We build robot welding cells to order and have our first two customers waiting for cells that weld large steel frames.
We need a column and boom positioner on a floor track to carry the welding arm along, around and above the work.

1. It carries a six-axis arm hanging upside down. Arm, wire feeder and spool weigh 500 kg, at 2,000 mm from the turning axis.
2. Travel along the floor: at least 2,400 mm at 500 mm/s. Turning: 180 degrees each way at 15 degrees/s. Lift: at least 2,100 mm at 150 mm/s, with the arm's mounting face reaching 3.9 m above the floor.
3. Room: a floor strip 6,000 x 1,500 mm, moving cables included; 5,500 mm clear height; when it turns, nothing but the arm may sweep outside 2,700 mm from the turning axis.
4. The arm's foot has four M16 bolts on a 300 mm square and two 12 mm dowels, 150 mm either side of the middle, one of them 40 mm off the centreline.
5. Seven lines serve the arm and torch. The thickest are 19 mm across and must not bend below 7.5 diameters where they move.
6. Supply: 400 V three-phase, 11 kW of motors in all, run by the arm's controller; 6 bar air.
7. Hanging the full load on may lower the mounting face by 2 mm at most. Reversing the turn must show no gear play.
8. The load stays up if power fails or one drive part breaks.
9. Indoors, in a fenced cell, with weld spatter. No daily greasing of gears.
10. The column also carries 500 N of ancillary equipment.
11. Twenty a year, the first two in four months, at a works cost of EUR 75,000 each. No lift over 2 t on site.
12. The maker is a machine-frame fabricator. Its programmed mills travel 2,440 mm, and there is no money for patterns or moulds.

The designer's answer:

**What 500 kg at two metres asks for**

1. The payload weighs 4.9 kN. I allow 4.8 kN for boom, lift drive and carriage, so the lift carries 9.7 kN. With the boom's weight taken at mid-length, the tilting moment at the turning axis is 4.9 x 2.0 + 4.8 x 1.4 = 16.5 kN m.

2. I budgeted 3,700 kg for the machine, but as drawn it comes to about 4,150, so the budget has to be raised. About 1,250 of that is the track frame, which stands still. With the arm, the track starts and stops about 3,400 kg; I reckon with 4,200 to be safe.

**Layout: one narrow strip of floor**

3. A gantry would need legs on both sides of the work, and the strip is 1,500 mm wide. One column on a carriage needs 1,300 mm over its anchor pads.

4. The whole column turns on its foot. If only the boom turned, its bearing would have to climb the column with a bore over 820 mm. At the foot a 718 mm ring does, and it needn't climb.

5. The track frame is 4,400 mm long: 2,862 between buffers, 1,244 of carriage, 270 of buffers and blocks, and 24 of end plates. The switches leave 2,700 mm of working travel.

6. The lift rails are 3,250 mm long. The stroke between buffers is 2,455 mm and the blocks span 618 mm. The switches leave 2,400 mm.

**A column that sags little**

7. Stiffness sizes the column. The largest common square tube, 400 x 400 x 12.5, has about 4.8 x 10⁸ mm⁴ and would use 0.7 of the 2 mm by itself. A folded 12 mm shell of 540 x 675 mm, closed by a front plate, has about 1.7 x 10⁹. The payload then lowers the arm by 9.8 kN m x 3.49 m / EI x 2.0 m = 0.2 mm. The boom, a 420 x 440 box of 8 and 12 mm plate, adds under 0.1 mm.

8. Pedestal, column, carriage and boom are S355 weldments. Castings would damp better, but they need patterns, which the budget excludes and the four months don't allow.

9. The rail seats are up to 4,376 mm long and the mills stop at 2,440. Each seat is therefore a separate one-piece bar, welded on last and ground with its partner in one set-up. That takes a grinder with over 4,376 mm of travel, which the brief doesn't give the maker; one has to be found before release.

**Driving each axis**

10. *Track.* A 4 kW servo, a 20:1 planetary reducer and a 90 mm pinion run on a rack.
   - Need: 4 kN brings 4,200 kg to 500 mm/s in about half a second.
   - Motor: 12.7 x 20 / 0.045 = 5.6 kN before losses.
   - Reducer: 4 kN x 0.045 m = 180 N m, of 600.
   - Guides: six blocks stand 820 mm apart across and 920 mm over their length. With the boom pointing over a corner, the worst one carries 41 / 6 + 16.5 x √((1 / 2.46)² + (1 / 1.84)²) = 18 kN, of 77.6.

11. *Turning.* Two 2 kW servos, each 600:1, work on one internal gear. A single drive would show its play at every reversal. Here the second pulls against the first with 1 kN m.
   - Need: about 3,300 kg m² brought to 15 degrees/s in half a second takes 1.7 kN m, so the leading drive gives 2.7.
   - Motor: 9.5 x 600 = 5.7 kN m before losses. Reducer: 600 N m x 6 = 3.6 kN m.
   - Shaft load: 2.7 / 0.27 / cos 20° = 10.6 kN, of 14.1 allowed in a start.
   - Ring: 16.5 kN m, of 90.

12. *Lift.* A counterweight would spare the motor but add 990 kg to what the track moves. I use a 3 kW servo, 50:1, and a 100 mm pinion.
   - Need: 9.7 kN x 0.05 m / 50 = 9.7 N m. The motor gives 14.3.
   - Shaft load: 9.7 / cos 20° = 10.3 kN standing. The 142 mm reducer of the other axes bears 9.4, so the lift has the 180 mm size, which bears 14.5.
   - Guides: 13.3 kN m over 480 mm of block spacing is 14 kN for each block, of 60.2.

13. *Holding the load.* The motor brake holds 24 N m x 50 / 0.05 m = 24 kN, but through the gearing. Two spring-closed clamps of 10 kN each grip the rails directly, so a broken tooth or shaft leaves 20 kN against 9.7. They open at 90 bar, which a 1:20 intensifier makes from 4.5 bar of air.

14. *Ends of travel.* Elastomer buffers take 1,050 J. On the track, 4,200 kg at 0.5 m/s is 525 J, and 10 kN of drive over 31 mm adds 310 J. A full turn leaves no place for a fixed stop, so a geared switch opens the stop circuit at 185 degrees.

**Lines that travel, turn and climb**

15. Seventeen cables and hoses and an earth wire start at the far beam and run through a 200 x 80 mm chain to the carriage. Those for the boom hang free on the turning axis for 1.3 m, which takes the twist.

16. The 19 mm cables need 7.5 x 19 = 142.5 mm. In the lift chain they lie 10.5 mm inside its middle, so a 150 mm radius would give 139.5. I use 175, which gives 164.5.

**Spatter and grease**

17. Folded 3 mm covers shield both track rails from outside and reach to 15 mm from the carriage's webs. The track's rack stands open, and its pinion would roll spatter into the teeth, so a brass-wire brush inside each end of the carriage sweeps them first. The lift's rails and rack stand open; the guide blocks have scrapers. A felt pinion with a cartridge greases each set of teeth. One nipple and a distributor serve all six track blocks.

**Making, at twenty a year**

- Plates: laser cut, or flame cut when thick. Shells, track covers and trays are folded.
- Beams, shelf tubes and pad bars: sawn from stock.
- Weldments: MAG welded and stress relieved; joint faces then milled, drilled and reamed. Column and boom are faced lying down.
- Rack pins: reamed through the fitted rack.
- Pinion caps: turned from C45. Cable bushes: turned from acetal.
- Bought: servos, reducers, slewing ring, guides, clamps, racks, pinions, brushes, chains, buffers, switches and connectors.

**Assembly and service**

1. Anchor the frame; fit rails, rack, cams, sockets and chain.
2. Slide on the blocks, lower the carriage with its brushes and screw it down from above; fit stops and track drive.
3. Bolt the ring to disc and pedestal from below, fit the slew drives, and lower the pedestal.
4. Fit rails, rack, clamps and lift carriage to the lying column, then crane it onto the disc.
5. Fit the lift drive, pass the boom over it and bolt its root.
6. Fit lift chain, shelf, cables and covers; set the zeros and test the brakes.

Two pedestal hatches reach the ring bolts and slew drives. A top and a side hatch in the boom reach the lift drive.

**Check against the brief**

- Payload and reach: sized for 500 kg at 2,000 mm; load test to be done.
- Travel: met, 2,700 mm, 180 degrees each way and 2,400 mm. The arm face reaches 4,350 mm.
- Speeds: met by gearing, at about 2,120, 1,500 and 1,430 rpm of 3,000, 2,000 and 2,000.
- Floor strip: met, 1,300 mm wide and about 5,300 long. At the left buffer the chain's loop stands nearly 900 mm past the frame.
- Height: met, 4,946 mm without the lift's bellows. Their folded length, still to be worked out, has 554 mm above the column. Swing: met, 2,414 mm.
- Arm's foot: met, four M16 on 300 mm and two 12 mm dowel holes.
- Moving bends: met. As laid they are 164.5 and 170 mm. Lying on the lift chain's inner crossbars, a 19 mm cable still has 156. In the track chain, the two 19 mm cables would have only 131 and 136 if they were drawn tight onto the thinner ones inside them and the loop closed to the chain's own 150 mm radius. As that is under 142.5, each link has a shelf that keeps them outside the chain's middle: drawn tight onto it, they have √(150² - 45.5²) + 9.5 = 152. They are laid with slack all the same; to be tested.
- Supply: met for power, 4 + 2 + 2 + 3 = 11 kW, and for air, 4.5 of 6 bar. Whether the arm's controller can run four more servos, two of them against each other, has to be asked of its maker.
- Sag: to be tested. The plates give 0.3 mm; guides, ring and joints come on top.
- Play in turning: to be tested under preload.
- Holding after a failure: met with the clamps closed. How far the boom drops before the clamps bite is to be tested.
- Spatter: not met yet, since the lift's rails and rack stand open. Before release the lift needs spatter-proof bellows, the upper one folding up above the column. Their folded lengths and fixings have to be worked out, and the model still lacks them. The track's rack stands open too, but is brushed ahead of the pinion. Bellows and brushes are then to be tested.
- Greasing of gears: automatic; cartridge life to be tested.
- Ancillary 500 N: to be tested; the 2 mm tray is the weak piece.
- Site lifts: about 1.5 t for the column, estimated; to be weighed.
- Cost: not costed; a full costing against the EUR 75,000 must come before the first order. Cut and folded plate, stock sections and catalogue drives serve it.
- Four months: not proven. No tooling is needed, but the lift reducer is ordered with a 90 mm shaft, because with a 105 mm one the pinion's end cap would hit the column. Delivery times for this reducer and the slewing ring are still to be obtained.

Weak spots:
- The track drive keeps its gear play, so that axis should stand still or run one way while welding.
- At the 4 kN m slew peak, a leading drive that still pulls against the second would see 19.7 kN on its shaft. Above about 2.6 kN m the controller therefore has the second servo stop opposing and help.
- If the lift hits a buffer with its drive still pushing, the carriage plate's ears are the most stressed place. Going down, they take at least 18 + 9.7 = 28 kN. This stays open until their stress is worked out; if it is too high, the plate must be thicker.

design.py (build123d, millimetres) builds the pieces and their assembly, and ends with product, the parts list, where each made piece names the folder of its shop programs. Its other words: bodies: what moves as one, the first standing still; joins: how the copies of a body hold; joints: a tree, each at 0 in the pose drawn; stops: copies that meet at the end of a range; loops: pins that close a linkage; couples: gears, screws, belts and cables; cables: drawn only; order: each copy with the way it comes from, and how far; show: about six seconds of the product at work; stands: false if it is held, hung or bolted down; mounted: what a wall, door or bench holds; carries: the load of its use; yearly: how many are made in a year; spec: the ratings, loads, sizes and flows of such a product; drives: what moves each axis; tools: tool points with their payload. Part 1 of 5:

FILE: design.py
"""Column and boom positioner on a floor track: it carries an inverted welding arm along, round and up."""

import functools
import math
from collections import namedtuple

from build123d import *


# ---------------------------------------------------------------- patterns

def row(count, pitch, middle=0):
    return [middle + (k - (count - 1) / 2) * pitch for k in range(count)]


def grid(xs, ys):
    return [(x, y) for x in xs for y in ys]


def polar(radius, angle):
    return radius * math.cos(math.radians(angle)), radius * math.sin(math.radians(angle))


def circle_of(count, diameter, first=0):
    return [polar(diameter / 2, first + 360 * k / count) for k in range(count)]


def turned(points, angle, to=(0, 0)):
    c, s = polar(1, angle)
    return [(to[0] + c * x - s * y, to[1] + s * x + c * y) for x, y in points]


def beside(points, distance):
    """The polyline that runs at this distance to the left of the given one."""
    ways = [Vector(b[0] - a[0], b[1] - a[1]).normalized() for a, b in zip(points, points[1:])]
    lefts = [Vector(-w.Y, w.X) for w in ways]
    mitres = [(a + b) / (1 + a.dot(b)) for a, b in zip(lefts[:1] + lefts, lefts + lefts[-1:])]
    return [(x + distance * m.X, y + distance * m.Y) for (x, y), m in zip(points, mitres)]


# ---------------------------------------------------------------- standards

CLEAR = {4: 4.5, 5: 5.5, 6: 6.6, 8: 9, 10: 11, 12: 13.5, 16: 17.5, 20: 22}  # ISO 273, medium
PITCH = {4: 0.7, 5: 0.8, 6: 1, 8: 1.25, 10: 1.5, 12: 1.75, 16: 2, 20: 2.5}
COUNTERBORE = {8: (15, 9), 10: (18, 11), 12: (20, 13), 16: (26, 17), 20: (33, 21)}  # for ISO 4762
CAP_HEAD = {5: (8.5, 4), 6: (10, 5), 8: (13, 6), 10: (16, 8), 12: (18, 10), 16: (24, 14), 20: (30, 17)}  # head, key
BUTTON_HEAD = {4: (7.6, 2.5), 5: (9.5, 3), 6: (10.5, 4), 8: (14, 5)}  # ISO 7380: head, key
WASHER = {5: (5.3, 10, 1), 6: (6.4, 12, 1.6), 8: (8.4, 16, 1.6), 12: (13, 24, 2.5)}  # ISO 7089: bore, outside, thickness
SUNK_HEAD = {6: (13.44, 4), 16: (33.6, 10), 20: (40.32, 12)}  # ISO 10642: head, key
GROUND = 0.5  # what grinding takes off a plate's two faces together, or off a pad
FIT_UP = 0.1  # round a plate that a shell is clamped onto and welded to; the welder bridges up to 1.5
DOWEL_D, DOWEL_L, DOWEL_PRESS, DOWEL_SLIP = 16, 40, 15.97, 16.1
PIN_D, PIN_L, PIN_DEEP, PIN_PRESS, PIN_SLIP = 8, 40, 16, 7.98, 8.02  # the dowel pins of racks and rails
SHEET_T, SHEET_R = 3, 4  # covers, and their inside bend radius
EDGE_BREAK = 0.3  # long cut edges that a hand meets are dressed before painting
EARTH, EARTH_D, SPRING_WASHER_T = 8, 5, 0.5  # earth screws, and their wires of 6 mm2

# P-clip 5, crimp ring terminal M8 and grease nipple DIN 71412 A M6, as sold
P_CLIP_D = 5  # diameter of the cable, pipe or hose that it holds
P_CLIP_W = 12  # width of the steel band
P_CLIP_T = 0.8  # thickness of the band
P_CLIP_LINER = 1.5  # thickness of the rubber under the band
P_CLIP_BEND = 1.5  # inner radius of the upper leg's bend
P_CLIP_HOLE = 5.3  # screw hole
P_CLIP_HX = 11.5  # from the bundle's axis to the screw
P_CLIP_END = 17.5  # from the bundle's axis to the legs' end
P_CLIP_RUN = 3.62  # straight rubber on the lower leg
P_CLIP_ARC = 272  # how far the rubber goes round the loop
P_CLIP_WIDE = 14.4  # width over the rubber
RING_TERMINAL_HOLE = 8.4  # hole in the ring
RING_TERMINAL_B = 15  # ring's outer diameter
RING_TERMINAL_T = 1  # ring thickness
RING_TERMINAL_F = 13.7  # from the stud's axis to the sleeve
RING_TERMINAL_H = 13.5  # sleeve length
RING_TERMINAL_BARREL = 5.6  # barrel's outer diameter; its bore is BARREL - 2 T
RING_TERMINAL_BARRELL = 6.2  # barrel length
RING_TERMINAL_SLEEVE = 6.7  # sleeve diameter before crimping
GREASE_NIPPLE_D = 6  # thread, major diameter
GREASE_NIPPLE_DEEP = 5.5  # length of the thread
GREASE_NIPPLE_AF = 7  # hexagon, across flats
GREASE_NIPPLE_BODY = 3  # height of the hexagon
GREASE_NIPPLE_ANGLE = 0  # the head's lean from the thread's axis
GREASE_NIPPLE_Z = 3  # height at which the head's axis leaves the thread's
GREASE_NIPPLE_OUT = 0  # along the head's axis to its foot
GREASE_NIPPLE_HEAD = 6.5  # diameter of the head's bead, which the coupler grips
LUG_REACH, LUG_AXIS = RING_TERMINAL_F + RING_TERMINAL_H, RING_TERMINAL_BARREL / 2
CLIP_AXIS, CLIP_LEGS, CLIP_THREAD_L = P_CLIP_D / 2 + P_CLIP_LINER + P_CLIP_T, 2 * P_CLIP_T + 0.2, 10

# Profile rails with flanged blocks, to DIN 645
Guide = namedtuple("Guide", "width height waist pitch screw sink top gap block_w body_w flange block_l steel_l along across thread")
GUIDE_35 = Guide(34, 29, 25, 80, 8, 12, 48, 7.5, 100, 68, 18, 138, 106, 62, 82, 10)
GUIDE_45 = Guide(45, 38, 33, 105, 12, 17, 60, 9.5, 120, 86, 22, 140, 97, 80, 100, 12)
GUIDE_PLAY, GREASE_PORT_L = 0.1, 7
DATUM_PIN_L = 20  # the master rail is pressed against a row of pins, which stand lower than its blocks

# ---------------------------------------------------------------- drives

# Planetary reducers in two stock sizes, each with its drive plate; the lift's is the larger, since the boom hangs on its output bearings
Key = namedtuple("Key", "width height length seat keyway")  # DIN 6885 A
Shaft = namedtuple("Shaft", "d journal shoulder end thread thread_l key")  # shoulder, end: from the flange; thread: DIN 332-2 centre hole
DrivePlate = namedtuple("DrivePlate", "length width slot_x window")  # window: for the pinion, in the piece under the plate
Reducer = namedtuple("Reducer", "width length pilot pilot_h circle screw torque shaft plate hub cap")  # hub, cap: of its pinion
SIZE_142 = Reducer(142, 200, 130, 12, 165, 10, 600, Shaft(40, 50, 15, 85, 16, 36, Key(12, 8, 63, 5, 3.3)), DrivePlate(240, 150, 100, 112), 62, 48)
SIZE_180 = Reducer(180, 234, 160, 20, 215, 12, 1050, Shaft(55, 65, 22, 90, 20, 42, Key(16, 10, 63, 6, 4.3)), DrivePlate(250, 190, 106, 170), 80, 63)
Gearing = namedtuple("Gearing", "module teeth width reach ratio servo_l reducer")  # reach: from the reducer's flange to the pinion's end
TRACK_GEAR = Gearing(3, 30, 31, 103, 20, 290, SIZE_142)
SLEW_GEAR = Gearing(5, 18, 49, 105, 100, 230, SIZE_142)
LIFT_GEAR = Gearing(4, 25, 44, 96, 50, 270, SIZE_180)
PRESSURE_ANGLE, BACKLASH = 20, 0.2
SERVO_W, SERVO_FLANGE_T, SERVO_PILOT, SERVO_PILOT_H, SERVO_CIRCLE = 130, 14, 110, 6, 145
SERVO_SHAFT_D, SERVO_SHAFT_L, SERVO_JOURNAL, ROTOR_D = 24, 55, 30, 74
ENCODER_D, ENCODER_L, BRAKE_L, BRAKE_DISC = 100, 45, 60, 96
POWER_FROM_END, SIGNAL_FROM_END, SOCKET_OUT = 75, 22, 87
M23, PLUG_D, PLUG_L, PLUG_GRIP = 23, 28, 62, 12  # M23 x 1 circular connectors
REDUCER_FLANGE_T, REDUCER_ADAPTER, REDUCER_HUB = 20, 50, 45
GEAR_ROOM_WALL, GEAR_ROOM_FROM, GEAR_ROOM_BACK = 13, 40, 60  # from the output flange, and back from the motor's
# The pinion slides onto the keyed shaft, and the end screw clamps its hub on the shoulder. That grip carries 300 N m, more than the
# track's rated 180, the only load that reverses; the key bears the lift's torque
PINION_PLAY = 0.02  # H7
PINION_CHAMFER, CAP_T, CAP_GAP = 1, 12, 1
DRIVE_PLATE_T, MESH_ADJUST, PILOT_LEAD_IN = 20 - GROUND, 8, 0.4
SERVO_SCREWS = circle_of(4, SERVO_CIRCLE, 45)
JACK_L, JACK_W, JACK_H, JACK_SCREW_L = 64, 25, 20, 45
JACK_HOLES = grid((-20, 20), (0,))
FELT_TEETH, FELT_W, FELT_REACH, FELT_AXLE, FELT_PORT = 18, 24, 50, 16, 12
SLEW_FELT_REACH = 80
LUBRICATOR_D, LUBRICATOR_L, ELBOW_H, ELBOW_OUT = 60, 110, 12, 22
SWITCH_D, SWITCH_PITCH, SWITCH_L, SWITCH_GAP = 12, 1, 80, 2
CAM_L, CAM_W, CAM_T, CAM_LANE = 110, 70, 10, -20
CAM_HOLES = grid((-22, 22), (22,))
BUFFER_D, BUFFER_END_D, BUFFER_H, BUFFER_STROKE, BUFFER_THREAD, BUFFER_STUD = 72, 56, 65, 31, 16, 24
STOP_D, STOP_T, STOP_AXIS, STOP_GRIP, STOP_THREAD, STOP_THREAD_L, STOP_DOWEL_IN = 100, 70, 75, 82, 16, 28, 22
STOP_HOLES = grid((14,), (-29, 29))  # toward the buffer, where a hit lifts the block; a dowel in the middle takes the thrust
BUSH_BORE, BUSH_HOLE, BUSH_FLANGE, BUSH_FLANGE_T, BUSH_L, BUSH_PLAY, BUSH_CHAMFER = 100, 116, 155, 5, 14, 1, 2
BUSH_SCREWS = circle_of(3, 136, 90)

# ---------------------------------------------------------------- cables and hoses

Socket = namedtuple("Socket", "thread flats barrel bore")
SOCKETS = {"Panel socket": Socket(25, 30, M23, 18), "Arm power socket": Socket(32, 38, 32, 27),
           "Weld socket": Socket(32, 38, 34, 13), "Hose coupling": Socket(16, 22, 18, 6)}
SOCKET_PITCH, SOCKET_BACK, SOCKET_H = 1.5, 10, 20

# The track chain carries two layers, lane by lane; the weld cable lies at the far side from the encoders' cables
Supply = namedtuple("Supply", "d colour socket", defaults=["Panel socket"])
POWER, ENCODER = Supply(13, "orange"), Supply(8, "green")
DRIVE_LINES = {"trunk": Supply(10, "grey"), "second slew power": POWER, "slew power": POWER, "lift power": POWER, "track power": POWER,
               "second slew encoder": ENCODER, "slew encoder": ENCODER, "lift encoder": ENCODER, "track encoder": ENCODER}
SERVICE_LINES = {"earth": Supply(EARTH_D, "#9fb82e", None), "weld": Supply(19, "black", "Weld socket"),
                 "water out": Supply(10, "blue", "Hose coupling"), "water back": Supply(10, "red", "Hose coupling"),
                 "gas": Supply(8, "black", "Hose coupling"), "air": Supply(8, "blue", "Hose coupling"),
                 "feeder": Supply(10, "grey"), "arm signal": Supply(10, "black"), "arm power": Supply(19, "black", "Arm power socket")}
LINES = DRIVE_LINES | SERVICE_LINES | {"clamp valve": Supply(6, "grey", None)}
FLEX_DIAMETERS = 7.5  # all are of a grade for energy chains, with this least bend radius in motion


def pitch_radius(gear, teeth=None):
    return gear.module * (teeth or gear.teeth) / 2


def drive_screws(reducer):
    return grid((-reducer.plate.slot_x, reducer.plate.slot_x), row(3, 50))


def reducer_screws(reducer):
    return circle_of(4, reducer.circle, 45)


def jack_y(reducer):
    return -(reducer.plate.width + JACK_W) / 2 - MESH_ADJUST


def jack_screws(reducer):
    return turned(JACK_HOLES, 0, (0, jack_y(reducer)))


def pinion_bore_l(shaft):
    return shaft.end - shaft.shoulder + CAP_GAP


# ---------------------------------------------------------------- track

TRACK_L, TRACK_W, TRACK_MID, FLOOR_T = 4400, 1170, 225, 12
ANCHOR_W, ANCHOR_L, ANCHOR_T, ANCHOR_OUT, ANCHOR_SLOT = 150, 310, 15, 65, (50, 22)  # out: past the floor plate; M20 anchors
ANCHOR_XS, ANCHOR_Y, ANCHOR_SLOT_Y = row(5, 1030, TRACK_MID), TRACK_W / 2 + ANCHOR_OUT - ANCHOR_L / 2, (ANCHOR_L - ANCHOR_OUT) / 2
FLOOR_Z = ANCHOR_T + FLOOR_T
GAUGE, BEAM_W, BEAM_H, BEAM_WALL, BEAM_R = 820, 100, 200, 8, 16
BEAM_OUT = (GAUGE + BEAM_W) / 2
END_T, END_LOW, END_SLOPE = 12, 100, 95
BEAM_L = TRACK_L - 2 * END_T
TRACK_PAD_W, TRACK_PAD_T = 140, 20 - GROUND
TRACK_PAD_Y = BEAM_OUT - TRACK_PAD_W / 2
TRACK_SEAT = FLOOR_Z + BEAM_H + TRACK_PAD_T
TRACK_RAIL_L, TRACK_RAIL_HOLES = 4040, row(38, GUIDE_45.pitch)

# Square racks in stock lengths, given in teeth, with eight screws to the full length and a pin near each end of each
Rack = namedtuple("Rack", "module size lengths edge pin")  # edge: from its back to the screws; pin: from an end
# The lengths are butted with a gauge; each run is drawn in one piece
TRACK_RACK, LIFT_RACK = Rack(3, 29, (108, 108, 108, 54), 9, 34.4), Rack(4, 39, (80, 80, 80), 12, 37.5)
TRACK_PITCH_LINE = 315
TRACK_RACK_START = 213 * math.pi * TRACK_RACK.module


def rack_holes(rack):
    length, count = sum(rack.lengths) * math.pi * rack.module, 8 * sum(rack.lengths) // rack.lengths[0]
    return grid(row(count, length / count, length / 2), (rack.module + rack.edge - rack.size,))


def rack_pins(rack):
    ends = [sum(rack.lengths[:k]) * math.pi * rack.module for k in range(len(rack.lengths) + 1)]
    return grid([x for a, b in zip(ends, ends[1:]) for x in (a + rack.pin, b - rack.pin)], (rack.module + rack.edge - rack.size,))


Pad = namedtuple("Pad", "length width thickness threads pins through_rack", defaults=[{}, []])  # through_rack: the pin holes reamed with the rack


def datum_pins(places, guide):
    """From the middle of the master rail, on the side of the rack."""
    return grid(places, (-(guide.width + PIN_D) / 2,))


def on_rack_pad(rack, rack_at, rail_holes, rail_y, guide, datum):
    """Screws and pins of a rack that starts at rack_at and runs to -X, and of the master rail behind it."""
    threads = {8: turned(rack_holes(rack), 180, rack_at)}
    threads[guide.screw] = threads.get(guide.screw, []) + grid(rail_holes, (rail_y,))
    through_rack = turned(rack_pins(rack), 180, rack_at)
    return threads, {PIN_PRESS: through_rack + turned(datum, 0, (0, rail_y))}, through_rack


TRACK_DATUM = datum_pins(row(7, 6 * GUIDE_45.pitch), GUIDE_45)
TRACK_STOP_X, TRACK_STOP_Y = (BEAM_L - STOP_T) / 2, 372  # from mid-track
TRACK_CAM_X, SWITCH_LANE = 2055, 290
TRACK_CAM_Y = SWITCH_LANE - CAM_LANE
TRACK_RAIL_PAD = Pad(BEAM_L, BEAM_W, TRACK_PAD_T, {GUIDE_45.screw: grid(TRACK_RAIL_HOLES, (0,))})
TRACK_RACK_PAD = Pad(BEAM_L, TRACK_PAD_W, TRACK_PAD_T, *on_rack_pad(
    TRACK_RACK, (TRACK_RACK_START - TRACK_MID, TRACK_PITCH_LINE - TRACK_PAD_Y), TRACK_RAIL_HOLES, GAUGE / 2 - TRACK_PAD_Y, GUIDE_45, TRACK_DATUM))
TRACK_RACK_PAD.threads[8] += [p for s in (-1, 1) for p in turned(CAM_HOLES, 0, (s * TRACK_CAM_X, TRACK_CAM_Y - TRACK_PAD_Y))]
TRACK_RACK_PAD.threads[STOP_THREAD] = [p for s in (-1, 1) for p in turned(STOP_HOLES, 90 + 90 * s, (s * TRACK_STOP_X, TRACK_STOP_Y - TRACK_PAD_Y))]
TRACK_RACK_PAD.pins[DOWEL_PRESS] = grid((-TRACK_STOP_X, TRACK_STOP_X), (TRACK_STOP_Y - TRACK_PAD_Y,))

COVER_OUT, COVER_IN, COVER_FOOT, COVER_KNEE, COVER_HEM, COVER_EAVE, COVER_RIDGE = 570, 420, 110, 150, 205, 350, 392
COVER_SECTION = [(BEAM_OUT + SHEET_T, COVER_FOOT), (BEAM_OUT + SHEET_T, COVER_KNEE), (COVER_OUT, COVER_HEM), (COVER_OUT, COVER_EAVE), (COVER_IN, COVER_RIDGE)]
COVER_R, COVER_SCREW_Z, COVER_SCREW_XS, COVER_END_TOP, COVER_END_T = 10, 124, row(9, 530), 320, 5
BASE_SOCKET_Z, BEAM_CABLE_HOLE = 70, 28
BASE_XS = dict(zip([*DRIVE_LINES, *SERVICE_LINES], row(18, -50, 85)))
BASE_SOCKETS = {line: x for line, x in BASE_XS.items() if LINES[line].socket}
EARTH_OUTSIDE, EARTH_INSIDE = (560, BASE_SOCKET_Z), (BASE_XS["earth"], 140)  # x and z on the far beam

# nose, relief: from a joint to the side plates' corners and to the crossbar, on the inside of the bend
# shelf: its thickness, from the chain's middle inward; it keeps the thick cables outside the middle when they are drawn tight
Chain = namedtuple("Chain", "width height pitch links wall floor end_l radius nose relief shelf", defaults=[0])
CHAIN_SHELF_L = 24
TRACK_CHAIN = Chain(200, 80, 91, 33, 12, 10, 90, 150, 24, 24, 4)
LIFT_CHAIN = Chain(120, 64, 91, 23, 10, 9, 110, 175, 8.4, 32)  # its noses meet at the radius, so the hanging loop can't draw tighter
CHAIN_Y, CHAIN_FIXED_X, CHAIN_MOVING_X, CHAIN_SCREW_Y, LANE = 70, -795, -630, 60, 19
CHAIN_SEAM, CHAIN_PLAY, CHAIN_FOOT = 0.6, 0.3, 1  # foot: how far an end bracket stands proud of the links
# The links lock straight: the upper run carries itself, and so does the lower one where it passes the frame's left end (680 at the buffer)
CHAIN_BACK_BEND = -0.5
SUPPORT_W, SUPPORT_WALL, SUPPORT_R, SUPPORT_L, SUPPORT_PITCH = 60, 6, 12, 200, 375
SUPPORT_XS = row(3, SUPPORT_PITCH, CHAIN_FIXED_X - TRACK_CHAIN.end_l / 2 - SUPPORT_PITCH)
TRAY_W, TRAY_H = 222, 50
TRAY_X = TRACK_MID - TRACK_L / 2  # it ends flush on the frame's end plate
TRAY_L = CHAIN_FIXED_X + 60 - TRAY_X
TRAY_SECTION = [(-TRAY_W / 2, TRAY_H), (-TRAY_W / 2, 0), (TRAY_W / 2, 0), (TRAY_W / 2, TRAY_H)]
TRAY_HOLES = grid((SUPPORT_XS[-1] - TRAY_X,), (-CHAIN_SCREW_Y, CHAIN_SCREW_Y))

# ---------------------------------------------------------------- track carriage

DECK_L, DECK_W, DECK_T = 1220, 890, 25
SOLE_L = DECK_L  # the soles back the end plates where these meet the buffers
SOLE_W, SOLE_T, SOLE_LOBE = 140, 25, (-145, 215, 135)  # lobe: from x, to x, inner y
SOLE_Z = TRACK_SEAT + GUIDE_45.top
TRACK_BLOCK_XS = row(3, 460)
SOLE_HOLES = [(x + u, GAUGE / 2 + v) for x in TRACK_BLOCK_XS for u, v in grid(row(2, GUIDE_45.along), row(2, GUIDE_45.across))]
TRACK_DRIVE_AT = (0, TRACK_PITCH_LINE - pitch_radius(TRACK_GEAR))
TRACK_FELT_AT = (18 * math.pi * TRACK_GEAR.module, TRACK_PITCH_LINE - pitch_radius(TRACK_GEAR, FELT_TEETH))
WEB_H, WEB_T, WEB_IN = 70, 20, 385
DECK_Z = SOLE_Z + SOLE_T + WEB_H + DECK_T
CARRIAGE_END_H, CARRIAGE_END_T, CARRIAGE_SLOT, CARRIAGE_SLOT_Y, CARRIAGE_SLOT_DROP = 145, 12, (110, 40), 265, 60
CARRIAGE_END_W, CARRIAGE_RAIL_NOTCH = 824, (29, 7)  # it covers the buffers' faces, and clears the rails
CARRIAGE_HALF = DECK_L / 2 + CARRIAGE_END_T
DECK_DRIVE_WINDOW, DECK_DRIVE_WINDOW_AT = (330, 240), (30, 254)
DECK_SLOT, CABLE_DOWN_X, CABLE_UP_X, DECK_LEAD_HOLE, DECK_LEAD_AT = (68, 184), -562, -220, 45, (60, -230)
DECK_KEY_HOLE = 20  # over the blocks' inner screws, which are tightened with the carriage on its rails
DECK_KEY_HOLES = [(x, s * y) for x, y in SOLE_HOLES if y < WEB_IN for s in (-1, 1) if s < 0 or abs(x) > DECK_DRIVE_WINDOW[0] / 2]
DISTRIBUTOR, DISTRIBUTOR_AT, DISTRIBUTOR_HOLES = (60, 90, 32), (560, -CARRIAGE_SLOT_Y), grid((0,), (-30, 30))  # behind a slot
DISTRIBUTOR_PORTS, DISTRIBUTOR_PORT_Z, DISTRIBUTOR_STUB, BLOCK_TUBE_D = row(6, 14), 24, 10, 4
DECK_EARTHS = [(-260, -110), (-62, -55)]
LEAD_X, LEAD_CLIP_YS = 420, (200, 30, -140)  # the switch leads cross under the deck here
UNDER_DECK_HOLES = grid((P_CLIP_HX - LEAD_X, LEAD_X - P_CLIP_HX), LEAD_CLIP_YS) + turned(DISTRIBUTOR_HOLES, 0, DISTRIBUTOR_AT)
CHAIN_BRACKET_T, HOOD_L, HOOD_FLANGE = 20, 100, 42
HOOD_H = TRACK_CHAIN.height - SHEET_T
HOOD_HALF = TRACK_CHAIN.width / 2 - SHEET_T
HOOD_SECTION = [(-HOOD_HALF - HOOD_FLANGE, 0), (-HOOD_HALF, 0), (-HOOD_HALF, HOOD_H), (HOOD_HALF, HOOD_H), (HOOD_HALF, 0), (HOOD_HALF + HOOD_FLANGE, 0)]
HOOD_HOLES = grid((40, 80), (-124, 124))
CHAIN_BRACKET_HOLES = grid((-TRACK_CHAIN.end_l / 2,), (-CHAIN_SCREW_Y, CHAIN_SCREW_Y))
CHAIN_LOW_Z = FLOOR_Z + END_LOW + SHEET_T + TRACK_CHAIN.height / 2
CHAIN_HIGH_Z = DECK_Z + CHAIN_BRACKET_T + TRACK_CHAIN.height / 2
TAB_L, TAB_W, TAB_T, TAB_AT, TAB_TUBE_X, TAB_TUBE_HOLE = 210, 170, 20, (-675, -255), 30, 12
TAB_HOLES, TAB_PORT = grid((85,), (-50, 50)), (-45, 0)
BRACKET_L, BRACKET_H, BRACKET_W, BRACKET_T, BRACKET_R, BRACKET_SWITCH, BRACKET_Z = 100, 50, 40, 5, 6, 28, 290
BRACKET_SECTION = [(0, BRACKET_H), (0, 0), (BRACKET_L, 0)]
BRACKET_HOLES = grid((-10, 10), (38,))
# The rack's brushes hang inside the end plates, so far in that they stop short of the switch cams even with a buffer fully squeezed
BRUSH_L, BRUSH_W, BRUSH_H, BRUSH_IN, BRUSH_THREAD_L = 24, 12, 42, 87, 13
BRUSH_BRACKET_HOLES, BRUSH_SCREW_XS = grid((-10, 10), (22,)), row(2, 12)
BRISTLE_H, BRISTLE_L = 30, TRACK_PITCH_LINE - TRACK_RACK.module - SWITCH_LANE - BRUSH_W / 2 - 0.2  # drawn bent back by the tooth tips
BOX_L, BOX_W, BOX_H, BOX_AT, BOX_GLAND_H = 200, 100, 70, (215, 50), 22
BOX_GLANDS, BOX_HOLES = grid(row(4, 50), row(2, 50)), grid((0,), (-60, 60))
TRACK_TRAVEL = [TRACK_MID + s * (TRACK_STOP_X - STOP_T / 2 - BUFFER_H - CARRIAGE_HALF) for s in (-1, 1)]

# ---------------------------------------------------------------- pedestal

PEDESTAL_H, PEDESTAL_HALF, SHELL_T, SHELL_R = 600, 375, 12, 24
FOOT_T, FOOT_HALF, FOOT_OPENING, FOOT_TIP, FOOT_EAR_W = 25, 405, 350, 520, 160
FOOT_HOLES = [p for k in range(6) for p in turned(grid((455,), (-45, 45)), 60 * k)]
FOOT_DOWELS = turned([(495, -45)], 60) + turned([(495, 45)], 180)
RIB_T, RIB_H, RIB_TIP = 15, 185, 505
TOP_T, TOP_HALF, TOP_BORE = 20, 400, 724
SHELL_H = PEDESTAL_H - FOOT_T - TOP_T
PEDESTAL_CORNER = PEDESTAL_HALF / math.cos(math.radians(30))
RIB_ROOT = PEDESTAL_CORNER - (SHELL_R + SHELL_T) * (1 / math.cos(math.radians(30)) - 1)
PEDESTAL_SECTION = [polar(PEDESTAL_HALF, -150), *(polar(PEDESTAL_CORNER, a) for a in (-120, -60, 0)), polar(PEDESTAL_HALF, 30)]
HATCH_ANGLE, HATCH, HATCH_OPENING, HATCH_Z = -30, (310, 490, 90), (250, 420, 65), 258  # width, height, corner radius
HATCH_HOLES = [(-140, 0), (140, 0), (0, -228), (0, 228)]
SLEW_GAP, DISC_D, DISC_T, DISC_BORE, RECESS = 10, 930, 35 - GROUND, 160, 3
DISC_Z = DECK_Z + PEDESTAL_H + SLEW_GAP
RING_OD, RING_SPLIT, RING_GAP, RING_H, RING_STEP, RING_TEETH, RING_ROLLER, RING_PLAY = 718, 627, 3, 66, 10, 108, 16, 0.2
RING_INNER_OD = RING_SPLIT - RING_GAP
RING_OUTER_CIRCLE, RING_INNER_CIRCLE, RING_THREAD_L = 678, 584, 32
RING_SLEEVE, RING_INNER_BOLT, RING_BOLT_SINK, RING_KEY_HOLE = (25, 17, 50), 12, 8, 30
RING_OUTER_HOLES, RING_INNER_HOLES = circle_of(24, RING_OUTER_CIRCLE, 7.5), circle_of(36, RING_INNER_CIRCLE, 5)
RING_Z = DISC_Z + RECESS - RING_H
SEAT_T, SEAT_RECESS_IN, SEAT_CORNER = 30 - GROUND, 616, 25
SEAT_Z = RING_Z + RECESS - SEAT_T
DISC_RECESS_IN = 524
SLEW_DRIVE_R = pitch_radius(SLEW_GEAR, RING_TEETH) - pitch_radius(SLEW_GEAR)
SLEW_DRIVE_ANGLES, SLEW_TAKE_UP = (HATCH_ANGLE, HATCH_ANGLE - 90), 0.09  # two drives, each turned so far onto its own flank
SLEW_DRIVES_AT = [polar(SLEW_DRIVE_R, a) for a in SLEW_DRIVE_ANGLES]
# The felt pinion and the geared limit switch hang under the seat behind the rear hatch, and come out downward
SLEW_FELT_ANGLE, SLEW_LIMIT_ANGLE = (HATCH_ANGLE + 180 + teeth * 360 / RING_TEETH for teeth in (7, -7))
SLEW_FELT_AT, SLEW_LIMIT_AT = (polar(pitch_radius(SLEW_GEAR, RING_TEETH - FELT_TEETH), a) for a in (SLEW_FELT_ANGLE, SLEW_LIMIT_ANGLE))
WINDOW_PLATE_D, WINDOW_PLATE_HOLES, FELT_PLATE_T = 165, grid((0,), (-70, 70)), 25
LIMIT_FLANGE_T, LIMIT_W, LIMIT_L, LIMIT_GLAND, LIMIT_SHAFT, LIMIT_REACH = 8, 80, 130, 20, 12, 70
RING_GREASE_AT, RING_KEY_AT = polar(RING_OUTER_CIRCLE / 2, HATCH_ANGLE), polar(RING_INNER_CIRCLE / 2, HATCH_ANGLE + 180)

# ---------------------------------------------------------------- column

FLANGE_T, FLANGE_BOLT_R = 35, 435
FLANGE_BOLT_ANGLES = (50, 86, 115, 137, 156, 172)  # from the front; closer at the back, which is in tension
FLANGE_HOLES = [polar(FLANGE_BOLT_R, a - 90) for a in (0, *(s * a for a in FLANGE_BOLT_ANGLES for s in (1, -1)))]
FLANGE_DOWELS = [(200, 0), (-190, 60)]
COLUMN_Z = DISC_Z + DISC_T + FLANGE_T
COLUMN_L, COLUMN_W, COLUMN_FRONT, COLUMN_BACK, COLUMN_CHAMFER, CAP_PLATE_T = 3840, 540, -288, 387, 135, 6
COLUMN_SHELL_L = COLUMN_L - CAP_PLATE_T
COLUMN_RIGHT = [(COLUMN_W / 2, COLUMN_FRONT + SHELL_T), (COLUMN_W / 2, COLUMN_BACK - COLUMN_CHAMFER), (COLUMN_W / 2 - COLUMN_CHAMFER, COLUMN_BACK)]
COLUMN_SECTION = COLUMN_RIGHT + [(-x, y) for x, y in reversed(COLUMN_RIGHT)]
DIAPHRAGM_T, DIAPHRAGM_BORE, DIAPHRAGM_CLIP, DIAPHRAGM_ZS = 10, 220, 15, row(5, 700, 2900)
CAP_FRAME_BORE, CAP_HOLES = 400, grid((-225, 225), (-240, 0, 220)) + [(0, 340), (0, -240)]
COLUMN_GUSSET, COLUMN_GUSSET_XS, GUSSET_T, GUSSET_LAND, GUSSET_SNIPE = (85, 245), row(5, 110), 15, 6, 12
COLUMN_COVER, COLUMN_OPENING, COLUMN_COVER_ZS = (224, 350, 55), (164, 290, 30), (1950, 3200)
COLUMN_COVER_HOLES = grid((-97, 97), (-105, 105)) + grid((0,), (-160, 160))
LIFT_GAUGE, LIFT_RAIL_L, LIFT_RAIL_Z, LIFT_PAD_T = 420, 3250, 3315, 25 - GROUND
LIFT_RAIL_PAD_W, LIFT_RACK_PAD_W = 80, 120
LIFT_RACK_PAD_X = (LIFT_RACK_PAD_W - LIFT_RAIL_PAD_W - LIFT_GAUGE) / 2
LIFT_SEAT = COLUMN_FRONT - LIFT_PAD_T
LIFT_RAIL_HOLES, LIFT_DATUM = row(40, GUIDE_35.pitch), datum_pins(row(7, 6 * GUIDE_35.pitch), GUIDE_35)
BOOM_Z, LIFT_UP, LIFT_STROKE, LIFT_PITCH_LINE = 4595, 15, 2455, -120  # the stroke is from buffer to buffer
LIFT_RACK_START = BOOM_Z + 17 * math.pi * LIFT_RACK.module
LIFT_RAIL_PAD = Pad(LIFT_RAIL_L, LIFT_RAIL_PAD_W, LIFT_PAD_T, {GUIDE_35.screw: grid(LIFT_RAIL_HOLES, (0,))})
LIFT_RACK_PAD = Pad(LIFT_RAIL_L, LIFT_RACK_PAD_W, LIFT_PAD_T, *on_rack_pad(
    LIFT_RACK, (LIFT_RACK_START - LIFT_RAIL_Z, LIFT_RACK_PAD_X - LIFT_PITCH_LINE), LIFT_RAIL_HOLES, LIFT_RACK_PAD_X + LIFT_GAUGE / 2, GUIDE_35,
    LIFT_DATUM))

# The left side, with stops, switches and the lift chain
STRIKER_X, STRIKER_W, STRIKER_H, STRIKER_ZS, STRIKER_HOLES = -COLUMN_W / 2 - STOP_AXIS, 80, 100, (-130, 85), (-28, 28)
STRIKER_THREADS = {16: 30, 6: 14}  # thread: depth
LIFT_STOP_Y, LIFT_SWITCH_Y, LIFT_SWITCH_LEADS = -195, -240, (30, 8)  # ahead of the buffers: the weight lengthens a stop going down
LIFT_ENDS = (BOOM_Z + LIFT_UP - LIFT_STROKE + STRIKER_ZS[0] - STRIKER_H / 2, BOOM_Z + LIFT_UP + STRIKER_ZS[1] + STRIKER_H / 2)
LIFT_STOP_ZS = (LIFT_ENDS[0] - BUFFER_H - STOP_T / 2, LIFT_ENDS[1] + BUFFER_H + STOP_T / 2)
LIFT_SWITCHES = grid((LIFT_SWITCH_Y,), (LIFT_ENDS[0] + LIFT_SWITCH_LEADS[0], LIFT_ENDS[1] - LIFT_SWITCH_LEADS[1]))
STOP_PAD_W, STOP_PAD_T = 140, 20  # it backs the wall behind each stop
LIFT_CHAIN_MOVING_Y, LIFT_CHAIN_FIXED_Z, COLUMN_BUSH_Y, COLUMN_BUSH_Z = -105, 3170, 135, 3450
LIFT_CHAIN_FIXED_Y = LIFT_CHAIN_MOVING_Y + 2 * LIFT_CHAIN.radius
LIFT_CHAIN_MOVING_Z = BOOM_Z + STRIKER_ZS[0] + STRIKER_H / 2
LIFT_CHAIN_SCREWS = [STRIKER_H / 2 + v for v in STRIKER_HOLES]  # below each end of the chain
TROUGH_L, TROUGH_T, TROUGH_R, TROUGH_FRONT, TROUGH_DEPTH = 1500, 4, 5, 70, 140
TROUGH_BACK = LIFT_CHAIN_FIXED_Y + LIFT_CHAIN.height / 2 + TROUGH_T
TROUGH_SECTION = [(-COLUMN_W / 2, TROUGH_FRONT), (-COLUMN_W / 2, TROUGH_BACK), (-COLUMN_W / 2 - TROUGH_DEPTH, TROUGH_BACK)]
TROUGH_HOLES = grid((100, 200), row(3, 690, LIFT_CHAIN_FIXED_Z - TROUGH_L / 2))  # y, z
COLUMN_EARTHS = grid((-70,), (COLUMN_COVER_ZS[0] + 100, COLUMN_COVER_ZS[1]))  # y, z: inside, behind the two covers

# ---------------------------------------------------------------- shelf

SHELF_Z, SHELF_DROP, SHELF_REACH, SHELF_ARM_Y, STRUT_ANGLE = 3283, 276, 505, 210, 30
SHELF_BAR_L, SHELF_PAD_L, SHELF_PAD_H, SHELF_PAD_T = 570, 150, 100, 12
SHELF_BAR_HOLES, SHELF_PAD_HOLES = grid((-150, 0, 150), (-34, 34)), grid((-55,), (-30, 30))
TUBE_W, TUBE_WALL, TUBE_R, POST_W, POST_X, VENT = 40, 4, 6, 30, 290, 4
STRUT_L = (SHELF_DROP - TUBE_W / 2) / math.sin(math.radians(STRUT_ANGLE))
POST_L = SHELF_DROP - TUBE_W / 2 - POST_X * math.tan(math.radians(STRUT_ANGLE)) - TUBE_W / 2 / math.cos(math.radians(STRUT_ANGLE))
SHELF_TRAY_L, SHELF_TRAY_W, SHELF_TRAY_H, SHELF_TRAY_T, SHELF_TRAY_R, SHELF_TRAY_RELIEF = 465, 460, 25, 2, 2, 2
SHELF_RAIL_XS, SHELF_RAIL_HOLES = (SHELF_REACH - SHELF_TRAY_L + TUBE_W / 2, SHELF_REACH - TUBE_W / 2), (-140, 140)
SHELF_TRAY_HOLES, SHELF_TRAY_THREAD = grid(row(2, SHELF_TRAY_L - TUBE_W), SHELF_RAIL_HOLES), 4
SHELF_X = COLUMN_W / 2 + SHELF_PAD_T
SHELF_SCREWS = [(y, SHELF_Z + z) for y, z in SHELF_BAR_HOLES] + [(s * (SHELF_ARM_Y + y), SHELF_Z - SHELF_DROP + z) for s in (-1, 1) for y, z in SHELF_PAD_HOLES]

COLUMN_RIGHT_HOLES = {10: SHELF_SCREWS}  # thread: y, z
COLUMN_LEFT_HOLES = {6: TROUGH_HOLES + turned(BUSH_SCREWS, 0, (COLUMN_BUSH_Y, COLUMN_BUSH_Z)),
                     8: COLUMN_EARTHS,
                     STOP_THREAD: [p for z, a in zip(LIFT_STOP_ZS, (90, -90)) for p in turned(STOP_HOLES, a, (LIFT_STOP_Y, z))]}
COLUMN_DOWELS = grid((LIFT_STOP_Y,), LIFT_STOP_ZS)

# ---------------------------------------------------------------- lift carriage and boom

ROOT_W, ROOT_H, LIFT_PLATE_T, ROOT_T, ROOT_OPENING = 530, 640, 25 - GROUND, 20, (370, 400, 25)
LIFT_PLATE_Y = LIFT_SEAT - GUIDE_35.top
ROOT_Y = LIFT_PLATE_Y - LIFT_PLATE_T
BOOM_Y = ROOT_Y - ROOT_T
STRIKER_L = LIFT_CHAIN_MOVING_Y - LIFT_CHAIN.height / 2 - LIFT_PLATE_Y
EAR_OUT, EAR_R = STRIKER_W / 2 - STRIKER_X + 5, 12
CHEEK_T, CHEEK_LAND, CHEEK_EARTH = 10, 10, (-65, 40)  # it ties the striker bars together, so that a hit doesn't twist their ears
CHEEK_L, CHEEK_H = STRIKER_L - 2 * CHEEK_LAND, STRIKER_ZS[1] - STRIKER_ZS[0] + STRIKER_H - 2 * CHEEK_LAND
LIFT_BLOCKS = grid(row(2, LIFT_GAUGE), (-255, 225))  # the upper ones stay on the rails with the top buffer fully squeezed
LIFT_BLOCK_HOLES = [(x + u, z + v) for x, z in LIFT_BLOCKS for u, v in grid(row(2, GUIDE_35.across), row(2, GUIDE_35.along))]
CLAMP_L, CLAMP_W, CLAMP_THREAD_L, CLAMP_HOLES = 130, 96, 15, grid((-40, 40), (-20, 20))  # one on each rail
CLAMP_PORT, CLAMP_PORT_L, OIL_D = (20, 24), 12, 6  # port: along the rail, and above its seat
CLAMP_SCREWS = [p for x in row(2, LIFT_GAUGE) for p in turned(CLAMP_HOLES, 90, (x, 0))]
# The intensifier that opens the clamps sits on the cheek; places are forward and up from its middle, and from the cheek's
RELEASE, RELEASE_AT, RELEASE_HOLES, RELEASE_STUB = (160, 60, 62), (15, -22), grid((-45, 25), (0,)), 12
RELEASE_OIL, RELEASE_INLETS, CHEEK_OIL_HOLE = (68, 46), (-15, 15), 12
CHEEK_THREADS = {EARTH: [CHEEK_EARTH], 6: turned(RELEASE_HOLES, 0, RELEASE_AT)}
CHEEK_OIL_HOLES = grid([RELEASE_AT[0] + x for x in RELEASE_OIL], (CLAMP_PORT[0] - sum(STRIKER_ZS) / 2,))
STRIKER_SCREWS = [(STRIKER_X, z + v) for z in STRIKER_ZS for v in STRIKER_HOLES]
ROOT_BOLTS = grid(row(3, 135), (-270, 270)) + grid((-238, 238), row(3, 150))
ROOT_DOWELS = [(238, -75), (-238, 90)]
LIFT_DRIVE_AT = (LIFT_PITCH_LINE + pitch_radius(LIFT_GEAR), 0)
LIFT_FELT_AT = (LIFT_PITCH_LINE + pitch_radius(LIFT_GEAR, FELT_TEETH), 13 * math.pi * LIFT_GEAR.module)
BOOM_L, BOOM_W, BOOM_H, BOOM_WALL, BOOM_FLOOR_T, BOOM_R, NOSE_H, NOSE_L = 2000, 420, 440, 8, 12, 18, 120, 320
BOOM_ROOF = [(BOOM_L, BOOM_FLOOR_T), (BOOM_L, NOSE_H), (BOOM_L - NOSE_L, BOOM_H), (0, BOOM_H)]  # out from the root, and up
BOOM_DIAPHRAGMS, BOOM_DIAPHRAGM_OPENING = row(3, 245, 1120), (240, 260, 50)
BOOM_HATCH, BOOM_OPENING, BOOM_HATCH_AT = (200, 340, 40), (156, 284, 20), 645  # the lift's servo comes out through it
# The reducer's screws, its jack and the lubricator are reached from the left, and it slides out there over a cradle
SIDE_HATCH, SIDE_OPENING, SIDE_HATCH_AT = (404, 314, 50), (360, 270, 30), (240, 263)  # out from the root, and up
SIDE_HATCH_HOLES = grid((-130, 0, 130), (-146, 146)) + grid((-191, 191), (-60, 60))
CRADLE_FROM, CRADLE_L, CRADLE_W, CRADLE_H = 110, 240, 190, SIDE_HATCH_AT[1] - SIDE_OPENING[1] / 2 - BOOM_FLOOR_T
CRADLE_SECTION = [(CRADLE_W, 0), (CRADLE_W, CRADLE_H), (0, CRADLE_H)]
BOOM_HATCH_HOLES = grid((-86, 86), (-110, 110)) + grid((0,), (-156, 156))
BOOM_GUSSET_XS, TOP_GUSSET, LOW_GUSSET, BOOM_GUSSET_T = row(4, 134), (215, 90), (300, 90), 12
BOOM_BUSH_AT = (560, 100)
REACH, HOIST_HOLE = 2000, 25
ARM_AT = REACH + BOOM_Y
ARM_PLATE, ARM_PLATE_T, ARM_PLATE_LAP, ARM_OPENING, ARM_DOWEL = (360, 400, 20), 25, 15, 160, 12
ARM_HOLES, ARM_DOWELS = grid((-150, 150), (-150, 150)), [(-150, 0), (150, 40)]
ARM_SOCKETS = dict(zip(("feeder", "arm signal", "gas", "water out", "water back", "arm power", "weld"),
                       grid(row(5, 45), (1215,)) + grid((-40, 40), (1295,))))  # across, and out from the root


# ---------------------------------------------------------------- sketches that pieces share

def holes(points, diameter):
    with Locations(*points):
        Circle(diameter / 2, mode=Mode.SUBTRACT)


def drive_seat(gear, at, angle, felt_at):
    """The pinion's window and the tapped holes for a drive plate, its jack block and a felt pinion."""
    holes([at], gear.reducer.plate.window)
    for thread, points in drive_threads(gear, at, angle, felt_at).items():
        holes(points, thread)


def drive_threads(gear, at, angle, *felt_at):
    return {12: turned(drive_screws(gear.reducer), angle, at) + list(felt_at), 8: turned(jack_screws(gear.reducer), angle, at)}


def socket_threads(places):
    """The places of these lines' sockets, by thread."""
    threads = {}
    for line, at in places.items():
        threads.setdefault(SOCKETS[LINES[line].socket].thread, []).append(at)
    return threads


def turns(points):
    """The angle by which a polyline turns left at each of its corners."""
    headings = [math.degrees(math.atan2(b[1] - a[1], b[0] - a[0])) for a, b in zip(points, points[1:])]
    return [(b - a + 180) % 360 - 180 for a, b in zip(headings, headings[1:])]


def round_corner(sketch, at, radius):
    fillet(sketch.vertices().sort_by_distance(at)[0], radius)


def folded(points, thickness, radius):
    """The section of a folded sheet that lies to the left of the polyline."""
    other = beside(points, thickness)
    with BuildSketch() as section:
        Polygon(*points, *reversed(other), align=None)
        for near, far, turn in zip(points[1:], other[1:], turns(points)):
            round_corner(section, near, radius + thickness * (turn > 0))
            round_corner(section, far, radius + thickness * (turn < 0))
    return section.sketch


def break_rim(plate, *sides):
    """Dresses the outline of a plate on its underside (0) or its top (-1)."""
    chamfer([edge for side in sides for edge in plate.faces().sort_by(Axis.Z)[side].outer_wire().edges()], EDGE_BREAK)


def break_folded(sheet, along, thickness):
    """Dresses both skins of a folded sheet, at its two ends and along its two rims."""
    flats = sheet.faces().filter_by(GeomType.PLANE)
    ends = flats.filter_by(along)
    cut = ends + (flats - ends).sort_by(SortBy.AREA)[:2]
    chamfer([edge for edge in cut.edges() if abs(edge.length - thickness) > 0.001], EDGE_BREAK)


ROOT_FILLET = [(0.5, 0), (0.125, 0.14), (0, 0.38)]  # as a hob leaves it: up from the root and out from the flank, in modules


def gear_outline(module, teeth, backlash, addendum=1.0, dedendum=1.25, root_fillet=()):
    """Involute teeth, the first one on +X."""
    radius, angle = module * teeth / 2, math.radians(PRESSURE_ANGLE)
    base, tip, root = radius * math.cos(angle), radius + addendum * module, radius - dedendum * module

    def half(r):
        roll = math.acos(min(base / r, 1))
        return math.degrees((math.pi * module / 2 - backlash) / (2 * radius) + math.tan(angle) - angle - math.tan(roll) + roll)

    corner = [(root + up * module, math.degrees(out * module / root)) for up, out in root_fillet or [(0, 0)]]
    foot = corner[0][0]
    start = max(base, foot)
    radii, gap = [start + (tip - start) * (k / 5) ** 1.5 for k in range(6)], half(start) + corner[-1][1]
    edges = []
    for middle in (360 * k / teeth for k in range(teeth)):
        for side in (-1, 1):
            flank = [Vector(polar(r, middle + side * half(r))) for r in radii]
            edges.append(Edge.make_spline(flank) if root < base else Edge.make_three_point_arc(flank[0], flank[3], flank[-1]))
            if foot < base:
                edges.append(Edge.make_line(polar(foot, middle + side * half(start)), flank[0]))
            if root_fillet:
                edges.append(Edge.make_three_point_arc(*(polar(r, middle + side * (half(start) + out)) for r, out in corner)))
        edges.append(Edge.make_three_point_arc(*(polar(tip, middle + side * half(tip)) for side in (-1, 0, 1))))
        edges.append(Edge.make_three_point_arc(*(polar(root, middle + a) for a in (gap, 180 / teeth, 360 / teeth - gap))))
    with BuildSketch() as outline:
        make_face(edges)
    return outline.sketch


def rod(diameter, start, end, mode=Mode.ADD):
    """A cylinder on the z axis, between two heights."""
    with Locations((0, 0, (start + end) / 2)):
        Cylinder(diameter / 2, abs(end - start), mode=mode)


LOW = (Align.CENTER, Align.CENTER, Align.MIN)

def blind_thread(thread, depth):
    """A blind thread with its drilled run-out and the drill's point, down from z = 0."""
    core, drilled = thread - PITCH[thread], depth + 3 * PITCH[thread]
    with BuildPart() as hole:
        with BuildSketch(Plane.XZ):
            Polygon((0, 0), (thread / 2, 0), (thread / 2, -depth), (core / 2, -depth), (core / 2, -drilled), (0, -drilled - 0.3 * core), align=None)
        revolve(axis=Axis.Z)
    return hole.part


# ---------------------------------------------------------------- track frame

def make_anchor_pad():
    with BuildPart() as pad:
        with BuildSketch():
            RectangleRounded(ANCHOR_W, ANCHOR_L, 8)
            with Locations((0, ANCHOR_SLOT_Y)):
                SlotOverall(*ANCHOR_SLOT, mode=Mode.SUBTRACT)
        extrude(amount=ANCHOR_T)
        break_rim(pad, -1)
    return pad.part


def make_floor_plate():
    with BuildPart() as plate:
        with BuildSketch():
            Rectangle(TRACK_L, TRACK_W)
        extrude(amount=FLOOR_T)
        break_rim(plate, 0, -1)
    return plate.part


def box_section(width, height, wall, radius):
    with BuildSketch() as section:
        RectangleRounded(width, height, radius)
        RectangleRounded(width - 2 * wall, height - 2 * wall, radius - wall, mode=Mode.SUBTRACT)
    return section.sketch


BEAM_MID_Z = FLOOR_Z + BEAM_H / 2
BEAM_COVER_HOLES = grid(COVER_SCREW_XS, (COVER_SCREW_Z - BEAM_MID_Z,))
BEAM_SOCKETS = {line: (x - TRACK_MID, BASE_SOCKET_Z - BEAM_MID_Z) for line, x in BASE_SOCKETS.items()}
BEAM_EARTH_HOLES = [(x - TRACK_MID, z - BEAM_MID_Z) for x, z in (EARTH_OUTSIDE, EARTH_INSIDE)]


def make_near_beam():
    with BuildPart() as beam:
        with BuildSketch(Plane.YZ):
            add(box_section(BEAM_W, BEAM_H, BEAM_WALL, BEAM_R))
        extrude(amount=BEAM_L / 2, both=True)
        with BuildSketch(Plane.XZ):
            with Locations(*BEAM_COVER_HOLES):
                Circle(8 / 2)
        extrude(amount=-BEAM_W, mode=Mode.SUBTRACT)
    return beam.part


def make_far_beam():
    with BuildPart() as beam:
        add(make_near_beam())
        with BuildSketch(Plane.XZ):  # sockets outside
            for thread, points in socket_threads(BEAM_SOCKETS).items():
                with Locations(*points):
                    Circle(thread / 2)
        extrude(amount=-BEAM_W, mode=Mode.SUBTRACT)
        with BuildSketch(Plane.XZ):  # their cables inside
            with Locations(*BEAM_SOCKETS.values()):
                Circle(BEAM_CABLE_HOLE / 2)
        extrude(amount=BEAM_W, mode=Mode.SUBTRACT)
        for at, way in zip(BEAM_EARTH_HOLES, (-BEAM_W, BEAM_W)):
            with BuildSketch(Plane.XZ):
                with Locations(at):
                    Circle(EARTH / 2)
            extrude(amount=way, mode=Mode.SUBTRACT)
    return beam.part


def make_track_end_plate():
    inner = BEAM_OUT - BEAM_W - 5
    half = [(BEAM_OUT, 0), (BEAM_OUT, BEAM_H), (inner, BEAM_H), (inner - END_SLOPE, END_LOW)]
    with BuildPart() as plate:
        with BuildSketch():
            Polygon(*half, *((-x, y) for x, y in reversed(half)), align=None)
        extrude(amount=END_T)
        break_rim(plate, 0, -1)
    return plate.part


def seat_pad(pad):
    """Along X. A pad with no pins takes the second rail, which is set from the master with a dial gauge."""
    with BuildPart() as bar:
        with BuildSketch():
            Rectangle(pad.length, pad.width)
            for diameter, points in (pad.threads | pad.pins).items():
                holes(points, diameter)
        extrude(amount=pad.thickness)
    return bar.part


def make_track_rail_pad():
    return seat_pad(TRACK_RAIL_PAD)


def make_track_rack_pad():
    return seat_pad(TRACK_RACK_PAD)


def make_tray_support():
    with BuildPart() as support:
        with BuildSketch(Plane.XZ):
            add(box_section(SUPPORT_W, END_LOW, SUPPORT_WALL, SUPPORT_R))
        extrude(amount=SUPPORT_L / 2, both=True)
        with BuildSketch():
            with GridLocations(1, 2 * CHAIN_SCREW_Y, 1, 2):
                Circle(6 / 2)
        extrude(amount=END_LOW, mode=Mode.SUBTRACT)
    return support.part


def make_chain_tray():
    with BuildPart() as tray:
        with BuildSketch(Plane.YZ):
            add(folded(TRAY_SECTION, SHEET_T, SHEET_R))
        extrude(amount=TRAY_L)
        break_folded(tray, Axis.X, SHEET_T)
        with Locations(*TRAY_HOLES):
            Hole(CLEAR[6] / 2)
    return tray.part


def make_track_cover():
    with BuildPart() as cover:
        with BuildSketch(Plane.YZ):
            add(folded(COVER_SECTION, SHEET_T, COVER_R))
        extrude(amount=TRACK_L / 2, both=True)
        break_folded(cover, Axis.X, SHEET_T)
        with BuildSketch(Plane.XZ):
            with Locations(*grid(COVER_SCREW_XS, (COVER_SCREW_Z,))):
                Circle(CLEAR[8] / 2)
        extrude(amount=-COVER_OUT, mode=Mode.SUBTRACT)
    return cover.part


def make_cover_end():
    knee, hem = (Vector(p) for p in beside(COVER_SECTION, SHEET_T)[1:3])
    start = knee + (hem - knee).normalized() * GUSSET_SNIPE
    with BuildPart() as plate:
        with BuildSketch() as outline:
            Polygon(start, hem, (hem.X, COVER_END_TOP), (start.X, COVER_END_TOP), align=None)
            chamfer(outline.vertices().sort_by_distance(hem)[0], COVER_R)
        extrude(amount=COVER_END_T)
    return plate.part


def make_stop_block():
    """It stands on z = 0; the buffer screws in along X."""
    with BuildPart() as block:
        with BuildSketch(Plane.YZ):
            Rectangle(STOP_D, STOP_AXIS, align=(Align.CENTER, Align.MIN))
            with Locations((0, STOP_AXIS)):
                Circle(STOP_D / 2)
        extrude(amount=STOP_T / 2, both=True)
        with Locations(Location((STOP_T / 2, 0, STOP_AXIS), (0, 90, 0))):
            add(blind_thread(BUFFER_THREAD, STOP_THREAD_L), mode=Mode.SUBTRACT)
        top = STOP_AXIS + STOP_D / 2
        with Locations(*((x, y, top) for x, y in STOP_HOLES)):
            CounterBoreHole(CLEAR[STOP_THREAD] / 2, COUNTERBORE[STOP_THREAD][0] / 2, top - STOP_GRIP)
        rod(DOWEL_SLIP, 0, STOP_DOWEL_IN + 2, Mode.SUBTRACT)
    return block.part


def make_switch_cam():
    with BuildPart() as cam:
        with BuildSketch():
            RectangleRounded(CAM_L, CAM_W, 5)
            holes(CAM_HOLES, CLEAR[8])
        extrude(amount=CAM_T)
    return cam.part


# ---------------------------------------------------------------- track carriage

def make_sole_plate():
    with BuildPart() as sole:
        with BuildSketch():
            with Locations((0, GAUGE / 2)):
                Rectangle(SOLE_L, SOLE_W)
            holes(SOLE_HOLES, CLEAR[GUIDE_45.thread])
        extrude(amount=SOLE_T)
        break_rim(sole, 0, -1)
    return sole.part


def make_drive_sole_plate():
    left, right, inner = SOLE_LOBE
    with BuildPart() as sole:
        with BuildSketch() as outline:
            with Locations((0, GAUGE / 2)):
                Rectangle(SOLE_L, SOLE_W)
            with Locations((left, inner)):
                Rectangle(right - left, GAUGE / 2 - inner, align=Align.MIN)
            fillet(outline.vertices().filter_by_position(Axis.X, left, right), 20)
            holes(SOLE_HOLES, CLEAR[GUIDE_45.thread])
            drive_seat(TRACK_GEAR, TRACK_DRIVE_AT, 0, TRACK_FELT_AT)
        extrude(amount=SOLE_T)
        break_rim(sole, 0, -1)
    return sole.part


def make_carriage_web():
    with BuildPart() as web:
        with BuildSketch():
            Rectangle(DECK_L, WEB_H)
        extrude(amount=WEB_T)
    return web.part


CARRIAGE_END_HOLES = turned(BRACKET_HOLES + BRUSH_BRACKET_HOLES, 0, (SWITCH_LANE, BRACKET_Z - DECK_Z))


def make_carriage_end_plate():
    with BuildPart() as plate:
        with BuildSketch():
            Rectangle(CARRIAGE_END_W, CARRIAGE_END_H, align=(Align.CENTER, Align.MAX))
            with Locations(*grid(row(2, CARRIAGE_END_W), (-CARRIAGE_END_H,))):
                RectangleRounded(*(2 * v for v in CARRIAGE_RAIL_NOTCH), 3, mode=Mode.SUBTRACT)
            with Locations(*grid((-CARRIAGE_SLOT_Y, CARRIAGE_SLOT_Y), (-CARRIAGE_SLOT_DROP,))):
                SlotOverall(*CARRIAGE_SLOT, mode=Mode.SUBTRACT)
            holes(CARRIAGE_END_HOLES, 6)
        extrude(amount=CARRIAGE_END_T)
        break_rim(plate, 0, -1)
    return plate.part


DECK_THREADS = {16: FOOT_HOLES, 6: turned(BOX_HOLES, 0, BOX_AT),
                8: turned(HOOD_HOLES, 0, (CHAIN_MOVING_X, CHAIN_Y)) + turned(TAB_HOLES, 0, TAB_AT) + DECK_EARTHS}


def make_deck():
    with BuildPart() as deck:
        with BuildSketch():
            Rectangle(DECK_L, DECK_W)
            with Locations(DECK_DRIVE_WINDOW_AT):
                RectangleRounded(*DECK_DRIVE_WINDOW, 20, mode=Mode.SUBTRACT)
            with Locations((CABLE_DOWN_X - DECK_SLOT[0] / 2, CHAIN_Y)):
                RectangleRounded(2 * DECK_SLOT[0], DECK_SLOT[1], 12, mode=Mode.SUBTRACT)
            with Locations((CABLE_UP_X, CHAIN_Y)):
                RectangleRounded(*DECK_SLOT, 6, mode=Mode.SUBTRACT)
            holes([DECK_LEAD_AT], DECK_LEAD_HOLE)
            holes(DECK_KEY_HOLES, DECK_KEY_HOLE)
            holes(FOOT_DOWELS, DOWEL_PRESS)
            for thread, points in DECK_THREADS.items():
                holes(points, thread)
        extrude(amount=DECK_T)
        break_rim(deck, 0, -1)
        with Locations(*(Location((x, y, 0), (180, 0, 0)) for x, y in UNDER_DECK_HOLES)):
            add(blind_thread(5, CLIP_THREAD_L), mode=Mode.SUBTRACT)
    return deck.part


def make_chain_bracket():
    with BuildPart() as bracket:
        with BuildSketch():
            Rectangle(TRACK_CHAIN.end_l, TRACK_CHAIN.width, align=(Align.MAX, Align.CENTER))
            Rectangle(HOOD_L, 2 * (HOOD_HALF + HOOD_FLANGE), align=(Align.MIN, Align.CENTER))
            with Locations((CABLE_DOWN_X - CHAIN_MOVING_X + DECK_SLOT[0] / 2, 0)):
                RectangleRounded(2 * DECK_SLOT[0], DECK_SLOT[1], 12, mode=Mode.SUBTRACT)
            holes(HOOD_HOLES, CLEAR[8])
            holes(CHAIN_BRACKET_HOLES, 6)
        extrude(amount=CHAIN_BRACKET_T)
    return bracket.part


def make_chain_hood():
    with BuildPart() as hood:
        with BuildSketch(Plane.YZ):
            add(folded(HOOD_SECTION, SHEET_T, SHEET_R))
        extrude(amount=HOOD_L)
        with Locations(*HOOD_HOLES):
            Hole(CLEAR[8] / 2)
    return hood.part
